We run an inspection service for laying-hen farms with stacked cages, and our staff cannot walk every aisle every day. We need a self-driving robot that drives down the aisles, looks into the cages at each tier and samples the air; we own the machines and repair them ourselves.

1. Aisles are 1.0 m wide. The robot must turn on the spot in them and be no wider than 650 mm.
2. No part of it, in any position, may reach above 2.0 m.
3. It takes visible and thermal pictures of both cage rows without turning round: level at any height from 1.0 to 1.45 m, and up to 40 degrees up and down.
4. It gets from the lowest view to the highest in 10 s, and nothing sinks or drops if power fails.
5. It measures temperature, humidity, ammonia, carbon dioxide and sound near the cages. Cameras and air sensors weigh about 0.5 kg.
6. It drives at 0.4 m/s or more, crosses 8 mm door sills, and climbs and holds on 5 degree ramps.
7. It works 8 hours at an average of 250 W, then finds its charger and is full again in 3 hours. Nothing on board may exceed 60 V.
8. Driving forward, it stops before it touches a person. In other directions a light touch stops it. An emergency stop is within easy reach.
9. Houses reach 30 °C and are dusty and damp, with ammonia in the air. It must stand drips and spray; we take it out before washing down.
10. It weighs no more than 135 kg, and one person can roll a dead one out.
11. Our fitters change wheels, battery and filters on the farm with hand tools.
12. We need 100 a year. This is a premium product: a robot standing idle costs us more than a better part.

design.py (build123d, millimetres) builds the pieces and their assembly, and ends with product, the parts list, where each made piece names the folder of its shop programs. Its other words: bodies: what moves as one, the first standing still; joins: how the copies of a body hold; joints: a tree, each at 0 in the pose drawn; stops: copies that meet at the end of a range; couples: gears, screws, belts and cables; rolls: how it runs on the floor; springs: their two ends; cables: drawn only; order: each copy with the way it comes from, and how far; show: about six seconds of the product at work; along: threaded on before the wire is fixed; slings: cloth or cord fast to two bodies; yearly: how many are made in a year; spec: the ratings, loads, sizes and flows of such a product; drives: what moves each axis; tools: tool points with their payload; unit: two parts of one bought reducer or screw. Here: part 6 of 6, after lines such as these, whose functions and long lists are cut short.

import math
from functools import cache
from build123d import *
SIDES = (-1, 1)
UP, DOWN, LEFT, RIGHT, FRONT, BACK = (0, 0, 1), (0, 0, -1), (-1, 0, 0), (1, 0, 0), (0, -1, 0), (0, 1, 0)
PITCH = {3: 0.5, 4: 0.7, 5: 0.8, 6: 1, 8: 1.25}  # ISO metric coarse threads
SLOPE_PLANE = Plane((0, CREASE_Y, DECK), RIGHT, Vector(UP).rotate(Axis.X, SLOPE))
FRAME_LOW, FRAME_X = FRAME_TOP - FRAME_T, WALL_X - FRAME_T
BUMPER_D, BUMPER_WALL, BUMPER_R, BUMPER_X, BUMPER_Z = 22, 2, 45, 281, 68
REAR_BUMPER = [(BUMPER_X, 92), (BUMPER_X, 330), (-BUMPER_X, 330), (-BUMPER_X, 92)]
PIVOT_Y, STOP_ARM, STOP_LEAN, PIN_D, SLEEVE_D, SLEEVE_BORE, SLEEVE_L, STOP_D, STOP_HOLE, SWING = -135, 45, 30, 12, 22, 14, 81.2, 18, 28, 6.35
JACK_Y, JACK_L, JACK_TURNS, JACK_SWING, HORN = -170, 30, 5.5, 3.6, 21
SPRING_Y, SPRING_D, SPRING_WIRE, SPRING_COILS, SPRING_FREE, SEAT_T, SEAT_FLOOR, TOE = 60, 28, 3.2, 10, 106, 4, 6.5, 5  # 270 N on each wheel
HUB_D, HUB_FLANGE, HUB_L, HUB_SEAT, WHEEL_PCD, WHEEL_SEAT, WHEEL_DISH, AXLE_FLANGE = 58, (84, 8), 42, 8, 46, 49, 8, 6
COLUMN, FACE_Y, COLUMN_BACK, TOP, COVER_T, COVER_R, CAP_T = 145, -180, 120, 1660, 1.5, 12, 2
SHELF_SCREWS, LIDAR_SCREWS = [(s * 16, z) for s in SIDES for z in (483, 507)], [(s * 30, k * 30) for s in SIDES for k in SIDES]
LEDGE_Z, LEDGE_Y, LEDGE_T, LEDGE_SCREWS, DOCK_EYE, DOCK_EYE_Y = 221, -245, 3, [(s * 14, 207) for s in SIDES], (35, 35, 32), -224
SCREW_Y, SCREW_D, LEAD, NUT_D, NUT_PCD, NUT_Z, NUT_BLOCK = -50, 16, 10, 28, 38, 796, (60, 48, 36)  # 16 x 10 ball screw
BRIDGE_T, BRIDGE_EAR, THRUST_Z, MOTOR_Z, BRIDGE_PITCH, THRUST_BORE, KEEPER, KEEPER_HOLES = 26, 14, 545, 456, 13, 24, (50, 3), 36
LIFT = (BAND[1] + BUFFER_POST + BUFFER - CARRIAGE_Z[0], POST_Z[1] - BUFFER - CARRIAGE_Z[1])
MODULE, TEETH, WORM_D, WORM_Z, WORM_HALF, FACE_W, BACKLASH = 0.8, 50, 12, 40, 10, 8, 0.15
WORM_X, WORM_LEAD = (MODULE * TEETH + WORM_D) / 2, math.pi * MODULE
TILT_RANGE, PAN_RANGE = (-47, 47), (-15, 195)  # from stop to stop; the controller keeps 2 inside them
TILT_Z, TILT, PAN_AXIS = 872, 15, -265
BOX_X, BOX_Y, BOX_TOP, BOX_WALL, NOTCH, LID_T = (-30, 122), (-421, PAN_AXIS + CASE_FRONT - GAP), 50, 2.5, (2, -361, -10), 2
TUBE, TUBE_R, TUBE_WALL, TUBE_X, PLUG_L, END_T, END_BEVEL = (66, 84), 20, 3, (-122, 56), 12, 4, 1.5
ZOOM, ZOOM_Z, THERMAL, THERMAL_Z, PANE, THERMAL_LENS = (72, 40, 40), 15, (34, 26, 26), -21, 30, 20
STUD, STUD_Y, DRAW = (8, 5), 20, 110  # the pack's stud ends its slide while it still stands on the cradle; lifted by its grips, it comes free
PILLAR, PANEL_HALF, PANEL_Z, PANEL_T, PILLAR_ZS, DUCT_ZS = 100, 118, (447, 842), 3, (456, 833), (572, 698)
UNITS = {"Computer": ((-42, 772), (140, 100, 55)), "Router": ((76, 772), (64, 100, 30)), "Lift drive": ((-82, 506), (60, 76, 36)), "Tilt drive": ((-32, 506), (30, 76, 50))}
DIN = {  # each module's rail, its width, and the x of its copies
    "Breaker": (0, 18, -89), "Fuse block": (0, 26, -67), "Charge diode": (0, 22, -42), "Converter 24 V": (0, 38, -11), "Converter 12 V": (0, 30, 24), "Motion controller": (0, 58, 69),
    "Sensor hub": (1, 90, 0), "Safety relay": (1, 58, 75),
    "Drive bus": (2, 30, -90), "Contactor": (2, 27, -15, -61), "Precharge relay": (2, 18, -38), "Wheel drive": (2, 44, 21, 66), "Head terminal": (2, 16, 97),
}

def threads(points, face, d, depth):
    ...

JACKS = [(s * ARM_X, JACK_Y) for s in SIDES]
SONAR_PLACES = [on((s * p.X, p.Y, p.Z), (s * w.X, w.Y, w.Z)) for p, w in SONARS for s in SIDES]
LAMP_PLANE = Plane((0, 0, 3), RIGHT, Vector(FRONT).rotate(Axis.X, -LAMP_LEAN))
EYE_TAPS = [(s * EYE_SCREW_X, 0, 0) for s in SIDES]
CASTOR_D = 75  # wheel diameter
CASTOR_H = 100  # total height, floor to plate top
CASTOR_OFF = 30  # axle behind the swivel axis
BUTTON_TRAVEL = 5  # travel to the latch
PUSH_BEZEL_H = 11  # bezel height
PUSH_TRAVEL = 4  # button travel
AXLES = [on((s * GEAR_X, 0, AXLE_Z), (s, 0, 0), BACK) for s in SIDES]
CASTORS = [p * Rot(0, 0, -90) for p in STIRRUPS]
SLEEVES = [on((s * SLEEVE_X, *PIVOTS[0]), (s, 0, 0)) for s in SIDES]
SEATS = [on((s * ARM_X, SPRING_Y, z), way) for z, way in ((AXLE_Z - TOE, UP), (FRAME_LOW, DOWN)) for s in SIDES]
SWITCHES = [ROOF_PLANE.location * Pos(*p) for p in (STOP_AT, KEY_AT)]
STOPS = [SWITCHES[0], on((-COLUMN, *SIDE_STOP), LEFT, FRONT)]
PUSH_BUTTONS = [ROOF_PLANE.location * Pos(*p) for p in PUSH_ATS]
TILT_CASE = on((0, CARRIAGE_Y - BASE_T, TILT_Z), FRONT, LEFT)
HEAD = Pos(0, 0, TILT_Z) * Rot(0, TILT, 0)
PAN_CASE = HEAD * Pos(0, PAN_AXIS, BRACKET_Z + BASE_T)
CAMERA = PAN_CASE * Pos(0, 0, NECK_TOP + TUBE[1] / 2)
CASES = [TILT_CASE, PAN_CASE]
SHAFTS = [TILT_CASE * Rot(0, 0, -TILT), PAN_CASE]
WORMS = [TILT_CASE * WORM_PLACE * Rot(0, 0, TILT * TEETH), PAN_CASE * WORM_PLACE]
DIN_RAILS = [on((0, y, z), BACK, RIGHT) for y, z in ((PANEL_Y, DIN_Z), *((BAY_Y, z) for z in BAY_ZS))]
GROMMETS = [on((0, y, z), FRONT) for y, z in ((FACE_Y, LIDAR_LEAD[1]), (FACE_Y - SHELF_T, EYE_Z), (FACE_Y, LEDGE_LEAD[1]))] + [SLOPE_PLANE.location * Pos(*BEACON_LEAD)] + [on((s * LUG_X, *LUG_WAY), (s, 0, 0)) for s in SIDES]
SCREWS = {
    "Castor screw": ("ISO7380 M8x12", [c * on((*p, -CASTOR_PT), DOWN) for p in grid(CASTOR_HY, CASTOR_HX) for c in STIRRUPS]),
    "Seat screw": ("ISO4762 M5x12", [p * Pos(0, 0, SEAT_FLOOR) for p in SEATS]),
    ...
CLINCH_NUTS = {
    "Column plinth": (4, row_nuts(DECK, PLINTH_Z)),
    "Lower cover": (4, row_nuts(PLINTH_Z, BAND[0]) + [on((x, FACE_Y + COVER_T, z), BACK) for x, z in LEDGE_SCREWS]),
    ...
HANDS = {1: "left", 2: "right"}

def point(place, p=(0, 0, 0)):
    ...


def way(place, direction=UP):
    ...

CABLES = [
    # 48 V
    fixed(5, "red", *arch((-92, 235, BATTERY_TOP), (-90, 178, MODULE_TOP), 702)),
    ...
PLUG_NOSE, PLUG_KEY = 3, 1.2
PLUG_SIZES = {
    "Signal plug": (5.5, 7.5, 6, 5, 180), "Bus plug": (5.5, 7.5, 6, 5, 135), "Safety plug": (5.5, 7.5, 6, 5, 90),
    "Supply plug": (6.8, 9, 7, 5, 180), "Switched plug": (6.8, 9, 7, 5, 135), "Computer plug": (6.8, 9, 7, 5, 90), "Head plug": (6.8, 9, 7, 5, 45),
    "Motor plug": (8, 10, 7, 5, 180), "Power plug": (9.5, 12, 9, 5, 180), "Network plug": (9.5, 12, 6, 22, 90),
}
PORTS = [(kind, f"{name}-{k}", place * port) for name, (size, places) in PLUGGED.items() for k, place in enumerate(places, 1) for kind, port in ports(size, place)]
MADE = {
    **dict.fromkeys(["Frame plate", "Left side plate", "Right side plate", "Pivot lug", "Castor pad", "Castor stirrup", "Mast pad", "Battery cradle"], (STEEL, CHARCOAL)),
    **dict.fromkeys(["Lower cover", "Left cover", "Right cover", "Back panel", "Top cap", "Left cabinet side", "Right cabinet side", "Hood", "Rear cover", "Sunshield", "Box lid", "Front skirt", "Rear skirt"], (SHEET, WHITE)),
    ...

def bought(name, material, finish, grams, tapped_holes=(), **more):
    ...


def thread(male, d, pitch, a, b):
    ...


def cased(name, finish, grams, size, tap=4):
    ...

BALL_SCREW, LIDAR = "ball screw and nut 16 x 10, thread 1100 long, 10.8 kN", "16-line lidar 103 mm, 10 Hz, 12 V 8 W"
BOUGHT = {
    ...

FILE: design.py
    "Lidar base": bought(LIDAR, "aluminium", "white paint", 350, threads(((*p, 0) for p in LIDAR_SCREWS), DOWN, 4, 9)), "Lidar window": bought(LIDAR, "PC", "#0a0a0a plastic", 500), "Lidar cap": bought(LIDAR, "aluminium", "white paint", 150),
    "Depth camera": bought("stereo depth camera, USB 5 V", "aluminium", "#202020 paint", 100, threads(EYE_TAPS, DOWN, 3, 6)), "Dock camera": cased("docking camera, USB 5 V", "#b4b4b4 paint", 55, DOCK_EYE, 3),
    "Battery": bought("LiFePO4 battery pack 48 V 45 Ah with BMS, protection, thermistor, 40 A fuse, enable input and three recessed grips", "steel", "#23406e paint", 22000),
    "Pillar": bought("hexagon standoff M5 x 100, male and female", "aluminium", "aluminium", 23, [thread(True, 5, 0.8, -9, 0), thread(False, 5, 0.8, PILLAR - 12, PILLAR)]),
    "Computer": cased("fanless AI computer 12 V 40 W", "black paint", 1200, UNITS["Computer"][1]), "Router": cased("Wi-Fi and 4G router 12 V 5 W, three LAN ports, one with PoE", "grey paint", 250, UNITS["Router"][1]),
    "Lift drive": cased("servo drive 48 V, 10 A, 20 A peak, CAN, brake output, safe torque off", "black paint", 300, UNITS["Lift drive"][1]),
    "Tilt drive": cased("stepper drive 24 V 2 A, CAN, with encoder input", "black paint", 130, UNITS["Tilt drive"][1]), "DIN rail": bought("DIN rail 35 x 7.5", "zinc steel", "zinc steel", 70),
    **{name: bought(f"{kind}, DIN rail clip", "PC", finish, grams) for name, kind, finish, grams in (
        ("Breaker", "DC circuit breaker 60 V 40 A", "white plastic", 120), ("Converter 24 V", "DC converter 48 V to 24 V 6 A", "grey plastic", 260), ("Converter 12 V", "DC converter 48 V to 12 V 6 A", "grey plastic", 210),
        ("Safety relay", "configurable safety relay 24 V for two two-channel stop buttons, two contact ribbons and an OSSD pair, with monitored reset, muting and contactor feedback", "yellow plastic", 280),
        ("Motion controller", "motion controller 24 V, CAN, RS-485, Ethernet", "dark grey plastic", 240), ("Sensor hub", "CAN sensor hub 24 V, sixteen ports, each with 24 V and 5 V", "grey plastic", 200),
        ("Contactor", "DC contactor 48 V 50 A, coil 24 V, with mirror contact", "black plastic", 220), ("Precharge relay", "precharge relay 24 V with resistor 33 ohm 25 W", "grey plastic", 70),
        ("Drive bus", "two-pole distribution block 60 V 40 A", "grey plastic", 90), ("Wheel drive", "servo drive 48 V, 10 A, 30 A peak, CAN, brake output, safe torque off and safe speed", "black plastic", 380),
        ("Charge diode", "ideal diode module 60 V 40 A, with a return terminal", "black plastic", 110), ("Head terminal", "hybrid cable terminal, 12-pole socket to five screw terminals and an Ethernet socket", "green plastic", 45),
        ("Fuse block", "four-way blade fuse block 58 V with return bar, fuses 25, 25, 5 and 5 A", "black plastic", 90))},
}
PIECES = {**{name: {"folder": name.lower().replace(" ", "_"), "material": material, "finish": finish} for name, (material, finish) in MADE.items()}, **BOUGHT}


def n(name, *numbers):
    """Copies by their numbers; the only one if none is given."""
    return [f"{name}-{k}" for k in numbers or (1,)]


def each(name, count=None, part=1, of=1):
    """All copies of a piece, or one of several equal shares of them."""
    share = (count or len(SCREWS[name][1])) // of
    return n(name, *range((part - 1) * share + 1, part * share + 1))


def those(k, *names):
    return [f"{name}-{k}" for name in names]


def nuts(sheet):
    return each(f"{sheet} nut", len(CLINCH_NUTS[sheet][1]))


STOP_RINGS = {1: "Tilt stop", 2: "Pan stop"}


def worm_case(k):
    return those(k, "Worm case", "Worm base", "Motor flange", "Stepper", "Stepper stator", "Stepper leads", "Encoder reader", "Worm front bearing outer", "Worm rear bearing outer", "Upper bearing outer", "Lower bearing outer", "Stop screw") + each("Wave washer", 4, k, 2) + each("Stepper screw", None, k, 2) + each("Flange screw", None, k, 2)


def worm_output(k):
    return those(k, "Hollow shaft", "Shaft liner", "Worm wheel", "Wheel key", "Upper bearing inner", "Lower bearing inner", "Shaft circlip", "Neck seal", "Encoder ring", "Shim", "Support washer") + n(STOP_RINGS[k]) + each("Neck screw", None, k, 2)

PLUGS = [(f"{kind}-{k}", unit, place) for kind in PLUG_SIZES for k, (_, unit, place) in enumerate((port for port in PORTS if port[0] == kind), 1)]
PUSHES = ("reset", "release")
BODIES = {
    "base": [],
    **{f"{hand} arm": those(k, "Swing arm", "Pivot sleeve", "Spring seat", "Seat screw", "Wheel hub", "Hub circlip", "Axle seal", "Wheel gearmotor") + each("Pivot bush", 4, k, 2) + each("Wheel bearing outer", 4, k, 2) + each("Gearbox screw", None, k, 2) for k, hand in HANDS.items()},
    **{f"{hand} wheel": those(k, "Axle", "Axle circlip", "Wheel gearmotor shaft", "Wheel centre", "Wheel tread") + each("Wheel bearing inner", 4, k, 2) + each("Wheel screw", None, k, 2) for k, hand in HANDS.items()},
    **{f"castor {part} {k}": n(f"Castor {part}", k) for part in ("fork", "wheel") for k in range(1, 5)},
    **{f"{hand} jack": n("Jack screw", k) for k, hand in HANDS.items()},
    "stop button": n("Stop button head"), "front stop button": n("Stop button head", 2), "key": n("Key switch lock"), **{f"{name} button": n(f"{name.title()} cap") for name in PUSHES},
    "lift screw": those(1, "Ball screw", "Lock nut", "Coupling", "Lift motor shaft", "Top bearing inner", "Top circlip") + each("Thrust bearing inner", 2),
    "carriage": those(1, "Carriage plate", "Nut block", "Ball nut", "Grease nipple", "Slot apron") + each("Rail block", 4) + worm_case(1) + [c for s in ("Ball nut screw", "Nut block screw", "Rail block screw", "Tilt case screw", "Chain ear screw", "Apron screw", "Blind screw", "Lower blind screw") for c in each(s)],
    "head": worm_output(1) + worm_case(2) + those(1, "Head bracket", "Sensor box", "Box lid", "Lid gasket", "Head board", "Ammonia cell", "Carbon dioxide cell", "Microphone", "Box entry", "Slip ring", "Head junction") + [plug for plug, unit, _ in PLUGS if unit == "Head junction-1"] + each("Junction screw") + each("Standoff", 4) + each("Board screw", 4) + each("Pan case screw") + each("Box screw") + each("Lid screw"),
    "camera": worm_output(2) + those(1, "Camera tube", "Camera back", "Camera nose", "Camera sled", "Sunshield", "Zoom camera", "Thermal camera", "Network switch", "Slip ring rotor", "Glass pane", "Climate probe", "Rear shield screw", "Front shield screw") + each("Shield spacer", 2) + each("Blanking plug", 4) + each("Zoom screw") + each("Thermal screw") + each("Sled screw"),
    **{name: those(k, "Worm", "Stepper shaft", "Worm front bearing inner", "Worm rear bearing inner") for k, name in ((1, "tilt worm"), (2, "pan worm"))},
}


def hinge(name, base, moves, at, axis, **more):
    return {"name": name, "type": "hinge", "on": base, "moves": moves, "at": at, "axis": axis, **more}


JOINTS = [
    *(hinge(f"{hand} swing", "base", f"{hand} arm", point(SLEEVES[k - 1], (0, 0, SLEEVE_L / 2)), RIGHT, range=[-SWING, SWING]) for k, hand in HANDS.items()),
    *(hinge(f"{hand} wheel", f"{hand} arm", f"{hand} wheel", point(AXLES[k - 1], (0, 0, HUB_SEAT + 12)), RIGHT) for k, hand in HANDS.items()),
    *({"name": f"{hand} jack", "type": "screw", "on": "base", "moves": f"{hand} jack", "at": (*JACKS[k - 1], FRAME_LOW), "axis": DOWN, "pitch": PITCH[8], "range": [0, 360 * JACK_TURNS], "after": {f"{hand} swing": JACK_SWING}} for k, hand in HANDS.items()),
    *(hinge(f"castor swivel {k}", "base", f"castor fork {k}", point(c), UP) for k, c in enumerate(CASTORS, 1)),
    *(hinge(f"castor wheel {k}", f"castor fork {k}", f"castor wheel {k}", point(c, (-CASTOR_OFF, 0, CASTOR_D / 2 - CASTOR_H)), RIGHT) for k, c in enumerate(CASTORS, 1)),
    # The switches end the lift's working stroke 5 short of each buffer.
    {"name": "lift", "type": "slide", "on": "base", "moves": "carriage", "at": (0, SCREW_Y, TILT_Z), "axis": UP, "range": LIFT},
    hinge("lift screw", "base", "lift screw", (0, SCREW_Y, THRUST_Z), UP),
    hinge("tilt", "carriage", "head", point(TILT_CASE, (0, 0, WORM_Z)), BACK, range=[angle - TILT for angle in TILT_RANGE]),
    hinge("tilt worm", "carriage", "tilt worm", point(WORMS[0]), way(WORMS[0])),
    # The camera swings past the column's face to the other cage row; the probe behind it keeps it from swinging further forward.
    hinge("pan", "head", "camera", point(PAN_CASE, (0, 0, WORM_Z)), way(PAN_CASE), range=PAN_RANGE),
    *({"name": name, "type": "slide", "on": "base", "moves": name, "at": point(p), "axis": way(p, DOWN), "range": [0, BUTTON_TRAVEL]} for name, p in zip(("stop button", "front stop button"), STOPS)),
    *({"name": f"{name} button", "type": "slide", "on": "base", "moves": f"{name} button", "at": point(p, (0, 0, PUSH_BEZEL_H)), "axis": way(p, DOWN), "range": [0, PUSH_TRAVEL]} for name, p in zip(PUSHES, PUSH_BUTTONS)),
    hinge("key", "base", "key", point(SWITCHES[1]), way(SWITCHES[1]), range=[-90, 0]),
    hinge("pan worm", "head", "pan worm", point(WORMS[1]), way(WORMS[1])),
]


def joined(kind, a, b):
    """Joins of copies in pairs, or of several to one."""
    return [[p, q, kind] for p, q in zip(a, b * len(a) if len(b) == 1 else b)]


def on_rail(k):
    """The modules of one DIN rail, from left to right."""
    return [name for _, name in sorted((x, f"{name}-{copy}") for name, (rail, _, *xs) in DIN.items() if rail == k for copy, x in enumerate(xs, 1))]


JOINS = [
    *([plug, unit, "press"] for plug, unit, _ in PLUGS),  # each plug also has a latch
    *joined("weld", those(1, "Left side plate", "Right side plate") + each("Pivot lug", 2) + each("Castor stirrup", 2) + each("Jack nut", 2) + n("Mast pad"), n("Frame plate")),  # MIG fillets, stitched; the side plates from below
    *joined("weld", each("Castor pad", 2), each("Pivot lug", 2)),
    *joined("press", each("Rail pin", 3) + each("Bridge pin", 4), n("Mast post", 1, 1, 1, 1, 2, 1, 2)),  # m6 in H7, drawn at their nominal size
    *joined("press", n("Box entry"), n("Sensor box")),  # drawn squeezed to its opening, without its lip
    *joined("glue", those(1, "Front ribbon", "Rear ribbon", "Slip ring"), those(1, "Front bumper", "Rear bumper") + n("Encoder reader", 2)),
    *joined("press", n("Slip ring rotor") + each("Filter mat", 3), n("Shaft liner", 2) + each("Louvre", 3)),  # soft, and drawn squeezed
    *(j for sheet in CLINCH_NUTS for j in joined("press", nuts(sheet), n(sheet))),
    *joined("press", n("Buffer nut") + each("Standoff", 8), n("Mast rib") + 4 * n("Box lid") + 4 * n("Electronics panel")),  # self-clinching, like the nuts; the knurled head is left out
    *joined("press", each("Pivot sleeve", 2) + each("Pivot bush", 4) + each("Axle seal", 2), each("Swing arm", 2) + n("Pivot sleeve", 1, 1, 2, 2) + each("Wheel hub", 2)),
    *joined("press", each("Tube plug", 4), n("Front bumper", 1, 1) + n("Rear bumper", 1, 1)),  # their ribs are drawn as one plain face
    *joined("press", each("Sonar", 6), 4 * n("Front skirt") + 2 * n("Rear skirt")),  # the rubber sleeve is drawn squeezed to its hole, without its lip
    *joined("glue", each("Encoder ring", 2), each("Hollow shaft", 2)),
    *joined("press", each("Grommet", 6), those(1, "Column band", "Lidar shelf", "Lower cover", "Deck") + each("Pivot lug", 2)),  # drawn squeezed to their holes
    *joined("press", each("Shaft liner", 2), each("Hollow shaft", 2)),  # its flange keeps it in
    *joined("press", n("Top bearing inner") + each("Worm front bearing inner", 2), n("Ball screw") + each("Worm", 2)),  # k5 journals, drawn at their nominal size
    *joined("glue", each("Worm rear bearing inner", 2), each("Worm", 2)),  # the journal slides in as the worm is screwed past its wheel, with a drop of retaining compound
    *joined("glue", each("Wheel gearmotor shaft", 2), each("Axle", 2)),  # the key drives; a removable retaining compound keeps the fit from fretting
    *joined("glue", each("Side window", 4) + each("Side ranger", 4), 4 * those(1, "Left side plate", "Right side plate")),
    *joined("glue", those(1, "Tray mat", "Dock receiver"), n("Front tray")),
    *joined("glue", each("Lamp", 2) + each("Encoder reader", 2) + each("Slot seal", 2), each("Lamp holder", 2) + each("Worm base", 2) + those(1, "Left cover", "Right cover")),
    *joined("glue", those(1, "Ammonia cell", "Carbon dioxide cell", "Microphone"), n("Sensor box")),
    *joined("glue", n("Glass pane"), n("Camera nose")),
    *joined("snap", each("Louvre", 3) + each("Axle circlip", 2), those(1, "Left cabinet side", "Right cabinet side", "Back panel") + each("Axle", 2)),
    *joined("snap", each("Blanking plug", 4), n("Camera tube")),
    *([module, f"DIN rail-{k + 1}", "clamp"] for k in range(len(DIN_RAILS)) for module in on_rail(k)),  # each has its own sprung clip, drawn as a fixed hook
    *joined("press", n("Key switch contacts") + each("Push button contacts", 2), n("Key switch") + each("Push button", 2)),  # the blocks clip on, as sold
    *joined("clamp", those(1, "Ball screw", "Lift motor shaft"), n("Coupling")),
]


def put(names, direction=None, travel=0, **more):
    return {"put": names, **({"from": direction, "travel": travel} if direction else {}), **more}


def group(name, *steps):
    return {"group": name, "steps": list(steps)}


def driven(names, places, travel):
    """Steps for fasteners, one for each way that they go in."""
    ways = {}
    for name, place in zip(names, places):
        ways.setdefault(way(place), []).append(name)
    return [put(some, direction, travel) for direction, some in ways.items()]


def screwed(name, part=1, of=1):
    size, places = SCREWS[name]
    share = len(places) // of
    return driven(each(name, None, part, of), places[(part - 1) * share:], float(size.split("x")[1]) + 2)


def plugged(*units):
    return driven(*zip(*((plug, place) for plug, unit, place in PLUGS if unit in units)), PLUG_NOSE + 1)


def clinched(sheet):
    return [put(n(sheet)), *driven(nuts(sheet), CLINCH_NUTS[sheet][1], 4)]


def bearing(name, k=1):
    return those(k, f"{name} outer", f"{name} inner")


def wheel_drive(k):
    out, inward = (LEFT, RIGHT) if k == 1 else (RIGHT, LEFT)
    return [
        group(f"arm {k}", put(n("Swing arm", k)), put(n("Pivot sleeve", k), out, 40), put(n("Pivot bush", 2 * k - 1), inward, 20), put(n("Pivot bush", 2 * k), out, 20), put(n("Spring seat", k), UP, 10), *screwed("Seat screw", k, 4)),
        group(f"drive {k}", put(n("Wheel hub", k)), put(bearing("Wheel bearing", 2 * k - 1), out, 40), put(bearing("Wheel bearing", 2 * k), out, 30), put(n("Hub circlip", k), out, 15), put(n("Axle seal", k), out, 15),
              put([f"@arm {k}"], out, 80), put(n("Axle", k), out, 90), put(n("Axle circlip", k), inward, 30), put(those(k, "Wheel gearmotor", "Wheel gearmotor shaft"), inward, 60), *screwed("Gearbox screw", k, 2),
              put(those(k, "Wheel centre", "Wheel tread"), out, 50), *screwed("Wheel screw", k, 2), put(n("Spring", k), UP, 30), put(n("Stop sleeve", k), inward, 90)),
        put([f"@drive {k}"], DOWN, 160), put(each("Pivot pin", 4, k, 2), out, 110), put(each("Pin circlip", 4, k, 2), inward, 10),
    ]


def worm_drive(k):
    up, down, motor, inward = way(CASES[k - 1]), way(CASES[k - 1], DOWN), way(CASES[k - 1], FRONT), way(WORMS[k - 1])
    return [
        group(f"output {k}", put(n("Hollow shaft", k)), put(n("Shaft liner", k), down, 80), put(n("Neck seal", k), up, 25), put(bearing("Upper bearing", k), down, 60), put(n("Support washer", k), down, 50), put(n("Shim", k), down, 50),
              put(n("Wheel key", k), way(SHAFTS[k - 1], RIGHT), 10), put(n(STOP_RINGS[k]), down, 50), put(n("Worm wheel", k), down, 50), put(bearing("Lower bearing", k), down, 25), put(n("Shaft circlip", k), down, 20), put(n("Encoder ring", k), down, 10)),
        group(f"worm {k}", put(n("Worm", k)), put(bearing("Worm front bearing", k), motor, 10)),
        group(f"motor {k}", put(those(k, "Stepper", "Stepper stator", "Stepper leads", "Stepper shaft")), put(n("Motor flange", k), inward, 30), *screwed("Stepper screw", k, 2)),
        group(f"foot {k}", put(n("Worm base", k)), put(n("Encoder reader", k), down, 30), *(put(n("Wave washer", 2 * k - 1 + j), up, 12) for j in range(2))),
        group(f"worm drive {k}", put(n("Worm case", k)), put(bearing("Worm rear bearing", k), motor, 50), put([f"@output {k}"], down, 90), put([f"@foot {k}"], down, 35),
              put([f"@worm {k}"], motor, 50, lead=WORM_LEAD, at=point(WORMS[k - 1])), put([f"@motor {k}"], motor, 20), *screwed("Flange screw", k, 2), *screwed("Stop screw", k, 2),
              *[put(those(1, "Slip ring", "Slip ring rotor"), down, 60)] * (k == 2)),
    ]


def din_rail(k):
    return [put(n("DIN rail", k + 1), BACK, 10), *screwed("DIN rail screw", k + 1, len(DIN_RAILS)), *(put([module], RIGHT, 230) for module in on_rail(k)), *plugged(*on_rail(k))]


def charging_bar(k):
    return group(f"bar {k}", put(n("Charging contact", k)), *screwed("Contact stud", k, 2), *(put(n(name, k), FRONT, 10) for name in ("Ring terminal", "Stud washer", "Stud nut")))


def skirt(name, sonars, direction):
    return [group(name, put(n(name)), *driven(n("Sonar", *sonars), [SONAR_PLACES[s - 1] for s in sonars], 25)), put([f"@{name}"], direction, 200)]


def cabinet_side(k, sheet):
    out, inward = (LEFT, RIGHT) if k == 1 else (RIGHT, LEFT)
    return [group(sheet, *clinched(sheet), put(n("Louvre", k), out, 25), put(n("Filter mat", k), UP, 125), put(n("Fan", k), inward, 10), *screwed("Fan screw", k, 2)), put([f"@{sheet}"], BACK, 200)]


HEAD_UP, HEAD_RIGHT, HEAD_LEFT = (way(HEAD, d) for d in (UP, RIGHT, LEFT))
ORDER = [
    put(n("Frame plate")), put(n("Mast pad"), UP, 20), put(each("Jack nut", 2), DOWN, 4), put(each("Pivot lug", 2) + each("Castor stirrup", 2), DOWN, 30), put(each("Castor pad", 2), DOWN, 60),
    put(n("Left side plate"), LEFT, 20), put(n("Right side plate"), RIGHT, 20), put(n("Grommet", 5), LEFT, 12), put(n("Grommet", 6), RIGHT, 12),
    put(n("Side ranger", 1, 3), LEFT, 12), put(n("Side ranger", 2, 4), RIGHT, 12), put(each("Ribbon socket", 2), LEFT, 8), put(n("Spring seat", 3, 4), DOWN, 20), *screwed("Seat screw", 2, 2), *wheel_drive(1), *wheel_drive(2),
    *(put(those(k, "Castor plate", "Castor fork", "Castor wheel"), DOWN, 60) for k in range(1, 5)), *(put(each("Castor screw", None, k, 2), path=[(0, 0, -14), (s * 16, 0, 0), (0, 0, -100)]) for k, s in enumerate(SIDES, 1)),
    charging_bar(1), charging_bar(2),
    group("contacts", put(n("Contact block")), put(["@bar 1"], BACK, 15), put(["@bar 2"], BACK, 15), put(n("Dock receiver", 2), BACK, 10), *screwed("Contact screw"), *screwed("Receiver screw")), put(["@contacts"], BACK, 40), *screwed("Contact block screw"),
    *skirt("Front skirt", (1, 2, 3, 4), FRONT), *skirt("Rear skirt", (5, 6), BACK), *screwed("Skirt screw"), put(n("Side window", 1, 3), LEFT, 10), put(n("Side window", 2, 4), RIGHT, 10),
    group("deck", put(n("Nose bezel")), put(those(1, "Nose scanner", "Nose scanner window"), FRONT, 60), *screwed("Scanner screw"), put(n("Deck"), way(SLOPE_PLANE.location), 60), *screwed("Nose screw")),
    put(["@deck"], UP, 100), *screwed("Deck screw"), put(n("Deck entry"), UP, 10), *screwed("Entry screw"), *screwed("Jack screw"),
    put(n("Bumper block", 1, 2) + n("Handle", 1), LEFT, 30), put(n("Bumper block", 3, 4) + n("Handle", 2), RIGHT, 30), *screwed("Handle screw"),
    group("front bumper", put(n("Front bumper")), put(n("Bumper core", 1, 2), BACK, 70), put(n("Tube plug", 1, 2), BACK, 15), put(n("Front ribbon"), in_place="wound")), put(["@front bumper"], FRONT, 300),
    group("rear bumper", put(n("Rear bumper")), put(n("Bumper core", 3, 4), FRONT, 115), put(n("Tube plug", 3, 4), FRONT, 15), put(n("Rear ribbon"), in_place="wound")), put(["@rear bumper"], BACK, 240), *screwed("Bumper screw"), *plugged(*each("Ribbon socket", 2)),
    *worm_drive(1), *worm_drive(2),
    group("thrust", put(n("Thrust bridge")), put(bearing("Thrust bearing", 1), UP, 20), put(bearing("Thrust bearing", 2), UP, 12), put(n("Bearing keeper"), UP, 10), *screwed("Keeper screw")),
    # The top bearing is pressed on at the bench, while the bare screw stands on the anvil.
    group("spindle", put(those(1, "Ball screw", "Ball nut")), put(bearing("Top bearing"), UP, 20), put(n("Top circlip"), UP, 10),
          put(n("Nut block"), UP, 1000), *screwed("Ball nut screw"), put(n("Grease nipple"), BACK, 8), put(["@thrust"], DOWN, 70), put(n("Lock nut"), DOWN, 40)),
    group("lift motor", put(those(1, "Lift motor", "Lift motor shaft")), put(n("Motor bridge"), UP, 40), *screwed("Lift motor screw"), put(n("Coupling"), UP, 20)),
    group("rib", *clinched("Mast rib"), put(n("Buffer nut"), DOWN, 5), put(n("Buffer post"), UP, 12), put(n("Buffer", 1), UP, 12)),
    group("carriage", put(n("Carriage plate")), put(["@worm drive 1"], FRONT, 20), *screwed("Tilt case screw")),
    group("crown", put(n("Mast crown")), put(n("Buffer", 2), DOWN, 12)),
    group("mast", put(n("Mast foot")), put(each("Mast post", 2), UP, 20), *screwed("Post screw", 1, 2), put(each("Rail pin", 3), FRONT, 8), put(each("Rail", 2), FRONT, 20), *screwed("Rail screw"), put(n("Rail block", 1, 3), DOWN, 200), put(n("Rail block", 2, 4), UP, 880),
          put(["@spindle"], FRONT, 90), put(n("Bridge pin", 1, 2), FRONT, 20), *screwed("Bridge screw", 1, 2),
          put(["@lift motor"], path=[(0, 0, -20), (0, -100, 0)]), put(n("Bridge pin", 3, 4), FRONT, 20), *screwed("Bridge screw", 2, 2), put(["@rib"], FRONT, 60), *screwed("Rib screw"),
          put(["@carriage"], FRONT, 120), *screwed("Rail block screw"), *screwed("Nut block screw"), put(n("Slot apron"), FRONT, 20), *screwed("Apron screw"),
          put(n("Lower blind") + n("Blind roller", 2), path=[(0, 0, 0.5), (0, -60, 0)]), *screwed("Roller screw"), *screwed("Lower blind screw"), put(["@crown"], UP, 40), *screwed("Post screw", 2, 2),
          put(each("Limit switch", 3), LEFT, 10), *screwed("Switch screw"), put(n("Drag chain"), RIGHT, 40), *screwed("Chain foot screw"), *screwed("Chain ear screw"), put(each("Pillar", 4), BACK, 12)),
    put(["@mast"], UP, 30), *screwed("Mast screw"), group("cradle", *clinched("Battery cradle")), put(["@cradle"], BACK, 260), *screwed("Cradle screw"),
    group("panel", *clinched("Electronics panel"), put(n("Standoff", 5, 6, 7, 8), FRONT, 12), *din_rail(0),
          put(those(1, *UNITS), BACK, 10), *screwed("Panel unit screw"), *plugged(*those(1, *UNITS)), put(n("Power board"), BACK, 10), *screwed("Board screw", 2, 2)),
    put(["@panel"], BACK, 30), *screwed("Panel screw"), *din_rail(1), *din_rail(2), put(each("Trim bar", 2), BACK, 30), *screwed("Trim screw"),
    *(step for k, sheet in ((1, "Left cover"), (2, "Right cover")) for step in (group(sheet, *clinched(sheet), put(n("Slot seal", k), FRONT, 15),
          *[put(those(2, "Stop button", "Stop button head"), LEFT, 30), put(n("Stop button nut", 2), RIGHT, 20), put(n("Stop button contacts", 2), RIGHT, 20)] * (k == 1)), put([f"@{sheet}"], FRONT, 320))), *screwed("Tab screw"),
    *(step for sheet in ("Column band", "Column plinth", "Lower cover") for step in (group(sheet, *clinched(sheet)), put([f"@{sheet}"], FRONT, 320))),
    put(n("Battery"), path=[(0, DRAW, 0), (0, 0, STUD[1] + 1), (0, 150, 0)]), *screwed("Battery screw"), put(n("Cabinet plinth"), BACK, 180), *cabinet_side(1, "Left cabinet side"), *cabinet_side(2, "Right cabinet side"),
    group("hood", *clinched("Hood"), put(those(1, "Stop button", "Stop button head", "Key switch", "Key switch lock", "Reset cap", "Release cap") + each("Push button", 2) + each("Aerial", 2), way(SWITCHES[0]), 30),
          put(those(1, "Stop button nut", "Key switch nut") + each("Push button nut", 2) + each("Aerial nut", 2), way(SWITCHES[0], DOWN), 20), put(those(1, "Stop button contacts", "Key switch contacts") + each("Push button contacts", 2), way(SWITCHES[0], DOWN), 20)),
    group("back panel", put(n("Back panel")), put(n("Louvre", 3), BACK, 25), put(n("Filter mat", 3), UP, 125)),
    put(["@hood"], BACK, 180), put(["@back panel"], BACK, 30), *screwed("Cover screw"), put(n("Cabinet band"), BACK, 180), *screwed("Band screw"), put(n("Rear cover"), BACK, 20), *screwed("Rear cover screw"),
    put(those(1, "Slot blind", "Blind roller"), UP, 890), *screwed("Blind screw"), put(n("Top cap"), UP, 10), *screwed("Cap screw"),
    put(n("Grommet", 4), way(GROMMETS[3]), 12), group("tray", put(n("Front tray")), put(n("Dock receiver"), UP, 10)), put(["@tray"], UP, 10), *screwed("Tray screw"), put(n("Tray mat"), UP, 15),
    put(each("Lamp holder", 2), UP, 12), *screwed("Lamp screw"), put(each("Lamp", 2), way(LAMP_PLANE.location), 15),
    group("ledge", put(n("Dock ledge")), put(n("Dock camera"), UP, 10), *screwed("Dock camera screw")), put(["@ledge"], UP, 20), *screwed("Ledge screw"),
    put(n("Lidar shelf"), FRONT, 20), *screwed("Shelf screw"), put(n("Grommet", 1, 2, 3), FRONT, 12), put(n("Depth camera"), FRONT, 10), *screwed("Depth camera screw"),
    put(n("Head bracket"), FRONT, 20), *screwed("Neck screw", 1, 2), put(n("Head junction"), HEAD_UP, 10), *screwed("Junction screw"), *plugged("Head junction-1"), put(["@worm drive 2"], HEAD_UP, 20), *screwed("Pan case screw"),
    group("lid", put(n("Box lid")), put(each("Standoff", 4), HEAD_RIGHT, 12), put(n("Lid gasket"), HEAD_LEFT, 15), put(n("Head board"), HEAD_LEFT, 10), *screwed("Board screw", 1, 2)),
    group("box", put(n("Sensor box")), put(n("Box entry"), HEAD_RIGHT, 65), put(those(1, "Ammonia cell", "Carbon dioxide cell", "Microphone"), path=[tuple(Vector(HEAD_UP) * 20), tuple(Vector(HEAD_RIGHT) * 70)]), put(["@lid"], HEAD_RIGHT, 30), *screwed("Lid screw")),
    put(["@box"], FRONT, 100), *screwed("Box screw"), put(n("Camera tube"), HEAD_UP, 20), *screwed("Neck screw", 2, 2), put(each("Blanking plug", 4), HEAD_UP, 8),
    group("optics", put(n("Camera sled")), put(those(1, "Zoom camera", "Thermal camera", "Network switch"), FRONT, 30), *screwed("Zoom screw"), *screwed("Thermal screw")), group("nose", put(n("Camera nose")), put(n("Glass pane"), HEAD_RIGHT, 10)),
    put(["@optics"], HEAD_RIGHT, 145), put(["@nose"], HEAD_RIGHT, 20), *screwed("Sled screw"), put(n("Camera back"), HEAD_LEFT, 20), put(n("Climate probe"), HEAD_LEFT, 15), put(each("Shield spacer", 2), HEAD_UP, 10), put(n("Sunshield"), HEAD_UP, 50), *screwed("Rear shield screw"), *screwed("Front shield screw"),
    put(those(1, "Lidar base", "Lidar window", "Lidar cap"), FRONT, 120), *screwed("Lidar screw"),
]


product = {
    "name": "Poultry house inspection robot",
    "yearly": 100,
    "pieces": PIECES,
    "bodies": BODIES,
    "joins": JOINS,
    "joints": JOINTS,
    "stops": [
        *({"joint": "lift", "at": at, "between": ["Carriage plate-1", f"Buffer-{k}"]} for k, at in enumerate(LIFT, 1)),
        *({"joint": f"{hand} swing", "at": s * SWING, "between": those(k, "Swing arm", "Stop sleeve")} for k, hand in HANDS.items() for s in SIDES),
        *({"joint": "tilt", "at": angle - TILT, "between": ["Tilt stop-1", "Stop screw-1"]} for angle in TILT_RANGE),
        *({"joint": "pan", "at": angle, "between": ["Pan stop-1", "Stop screw-2"]} for angle in PAN_RANGE),
    ],
    "couples": [
        {"follows": "lift screw", "drive": "lift", "ratio": -360 / LEAD, "between": ["Ball screw-1", "Ball nut-1"], "unit": True},
        {"follows": "tilt worm", "drive": "tilt", "ratio": TEETH, "between": ["Worm-1", "Worm wheel-1"]},
        {"follows": "pan worm", "drive": "pan", "ratio": -TEETH, "between": ["Worm-2", "Worm wheel-2"]},
    ],
    "springs": [{"copy": f"Spring-{k}", "from": [f"{hand} arm", point(SEATS[k - 1], (0, 0, SEAT_T))], "to": ["base", point(SEATS[k + 1], (0, 0, SEAT_T))]} for k, hand in HANDS.items()],
    # Both blinds and the drag chain are fast to the mast and to the carriage: as it rises, the upper blind winds up, the lower one is drawn out and the chain rolls over
    "slings": [[name, "base", "carriage"] for name in those(1, "Slot blind", "Lower blind", "Drag chain")],
    "rolls": {"along": FRONT, "wheels": [*([f"{hand} wheel", f"Wheel tread-{k}"] for k, hand in HANDS.items()), *([f"castor wheel {k}", f"Castor wheel-{k}"] for k in range(1, 5))]},
    # Wheels: 0.64 N m x 40 x 0.9. Lift: 0.64 N m on a 10 mm lead x 0.9. Tilt and pan: 0.3 N m running x 50 x 0.35; the worms lock themselves.
    # The lift's drive is set to trip at 60 N over the head's weight, since the head comes down over the lidar.
    "drives": [
        *({"joint": f"{hand} wheel", "by": those(k, "Wheel gearmotor", "Wheel gearmotor shaft"), "rated": 23, "peak": 55, "speed": 380, "brake": True} for k, hand in HANDS.items()),
        {"joint": "lift", "by": ["Lift motor-1", "Lift motor shaft-1"], "rated": 350, "peak": 900, "speed": 100, "brake": True},
        *({"joint": joint, "by": those(k, "Stepper", "Stepper shaft"), "rated": 5, "peak": 7, "speed": speed} for k, joint, speed in ((1, "tilt", 20), (2, "pan", 30))),
    ],
    "tools": [{"on": "Camera nose-1", "at": point(CAMERA, (TUBE_X[1] + END_T, 0, ZOOM_Z)), "payload_kg": 0.5}],
    "cables": CABLES,
    "order": ORDER,
    "show": [
        {"move": {"roll": 400}, "seconds": 1.5},
        {"move": {"lift": 390, "tilt": -TILT}, "seconds": 1.2},
        {"move": {"lift": 665, "tilt": 25}, "seconds": 1.2},
        {"move": {"pan": 180, "tilt": -45}, "seconds": 1.5},
        {"move": {"lift": 90, "tilt": -TILT, "roll": 700}, "seconds": 1.5},
    ],
    "spec": {"grams": 120000, "size": [REAR_BUMPER[1][1] + BUMPER_D / 2 - BOX_Y[0], 2 * BUMPER_X + BUMPER_D, TOP], "volts": 48, "watts": 250, "run_hours": 8},
}
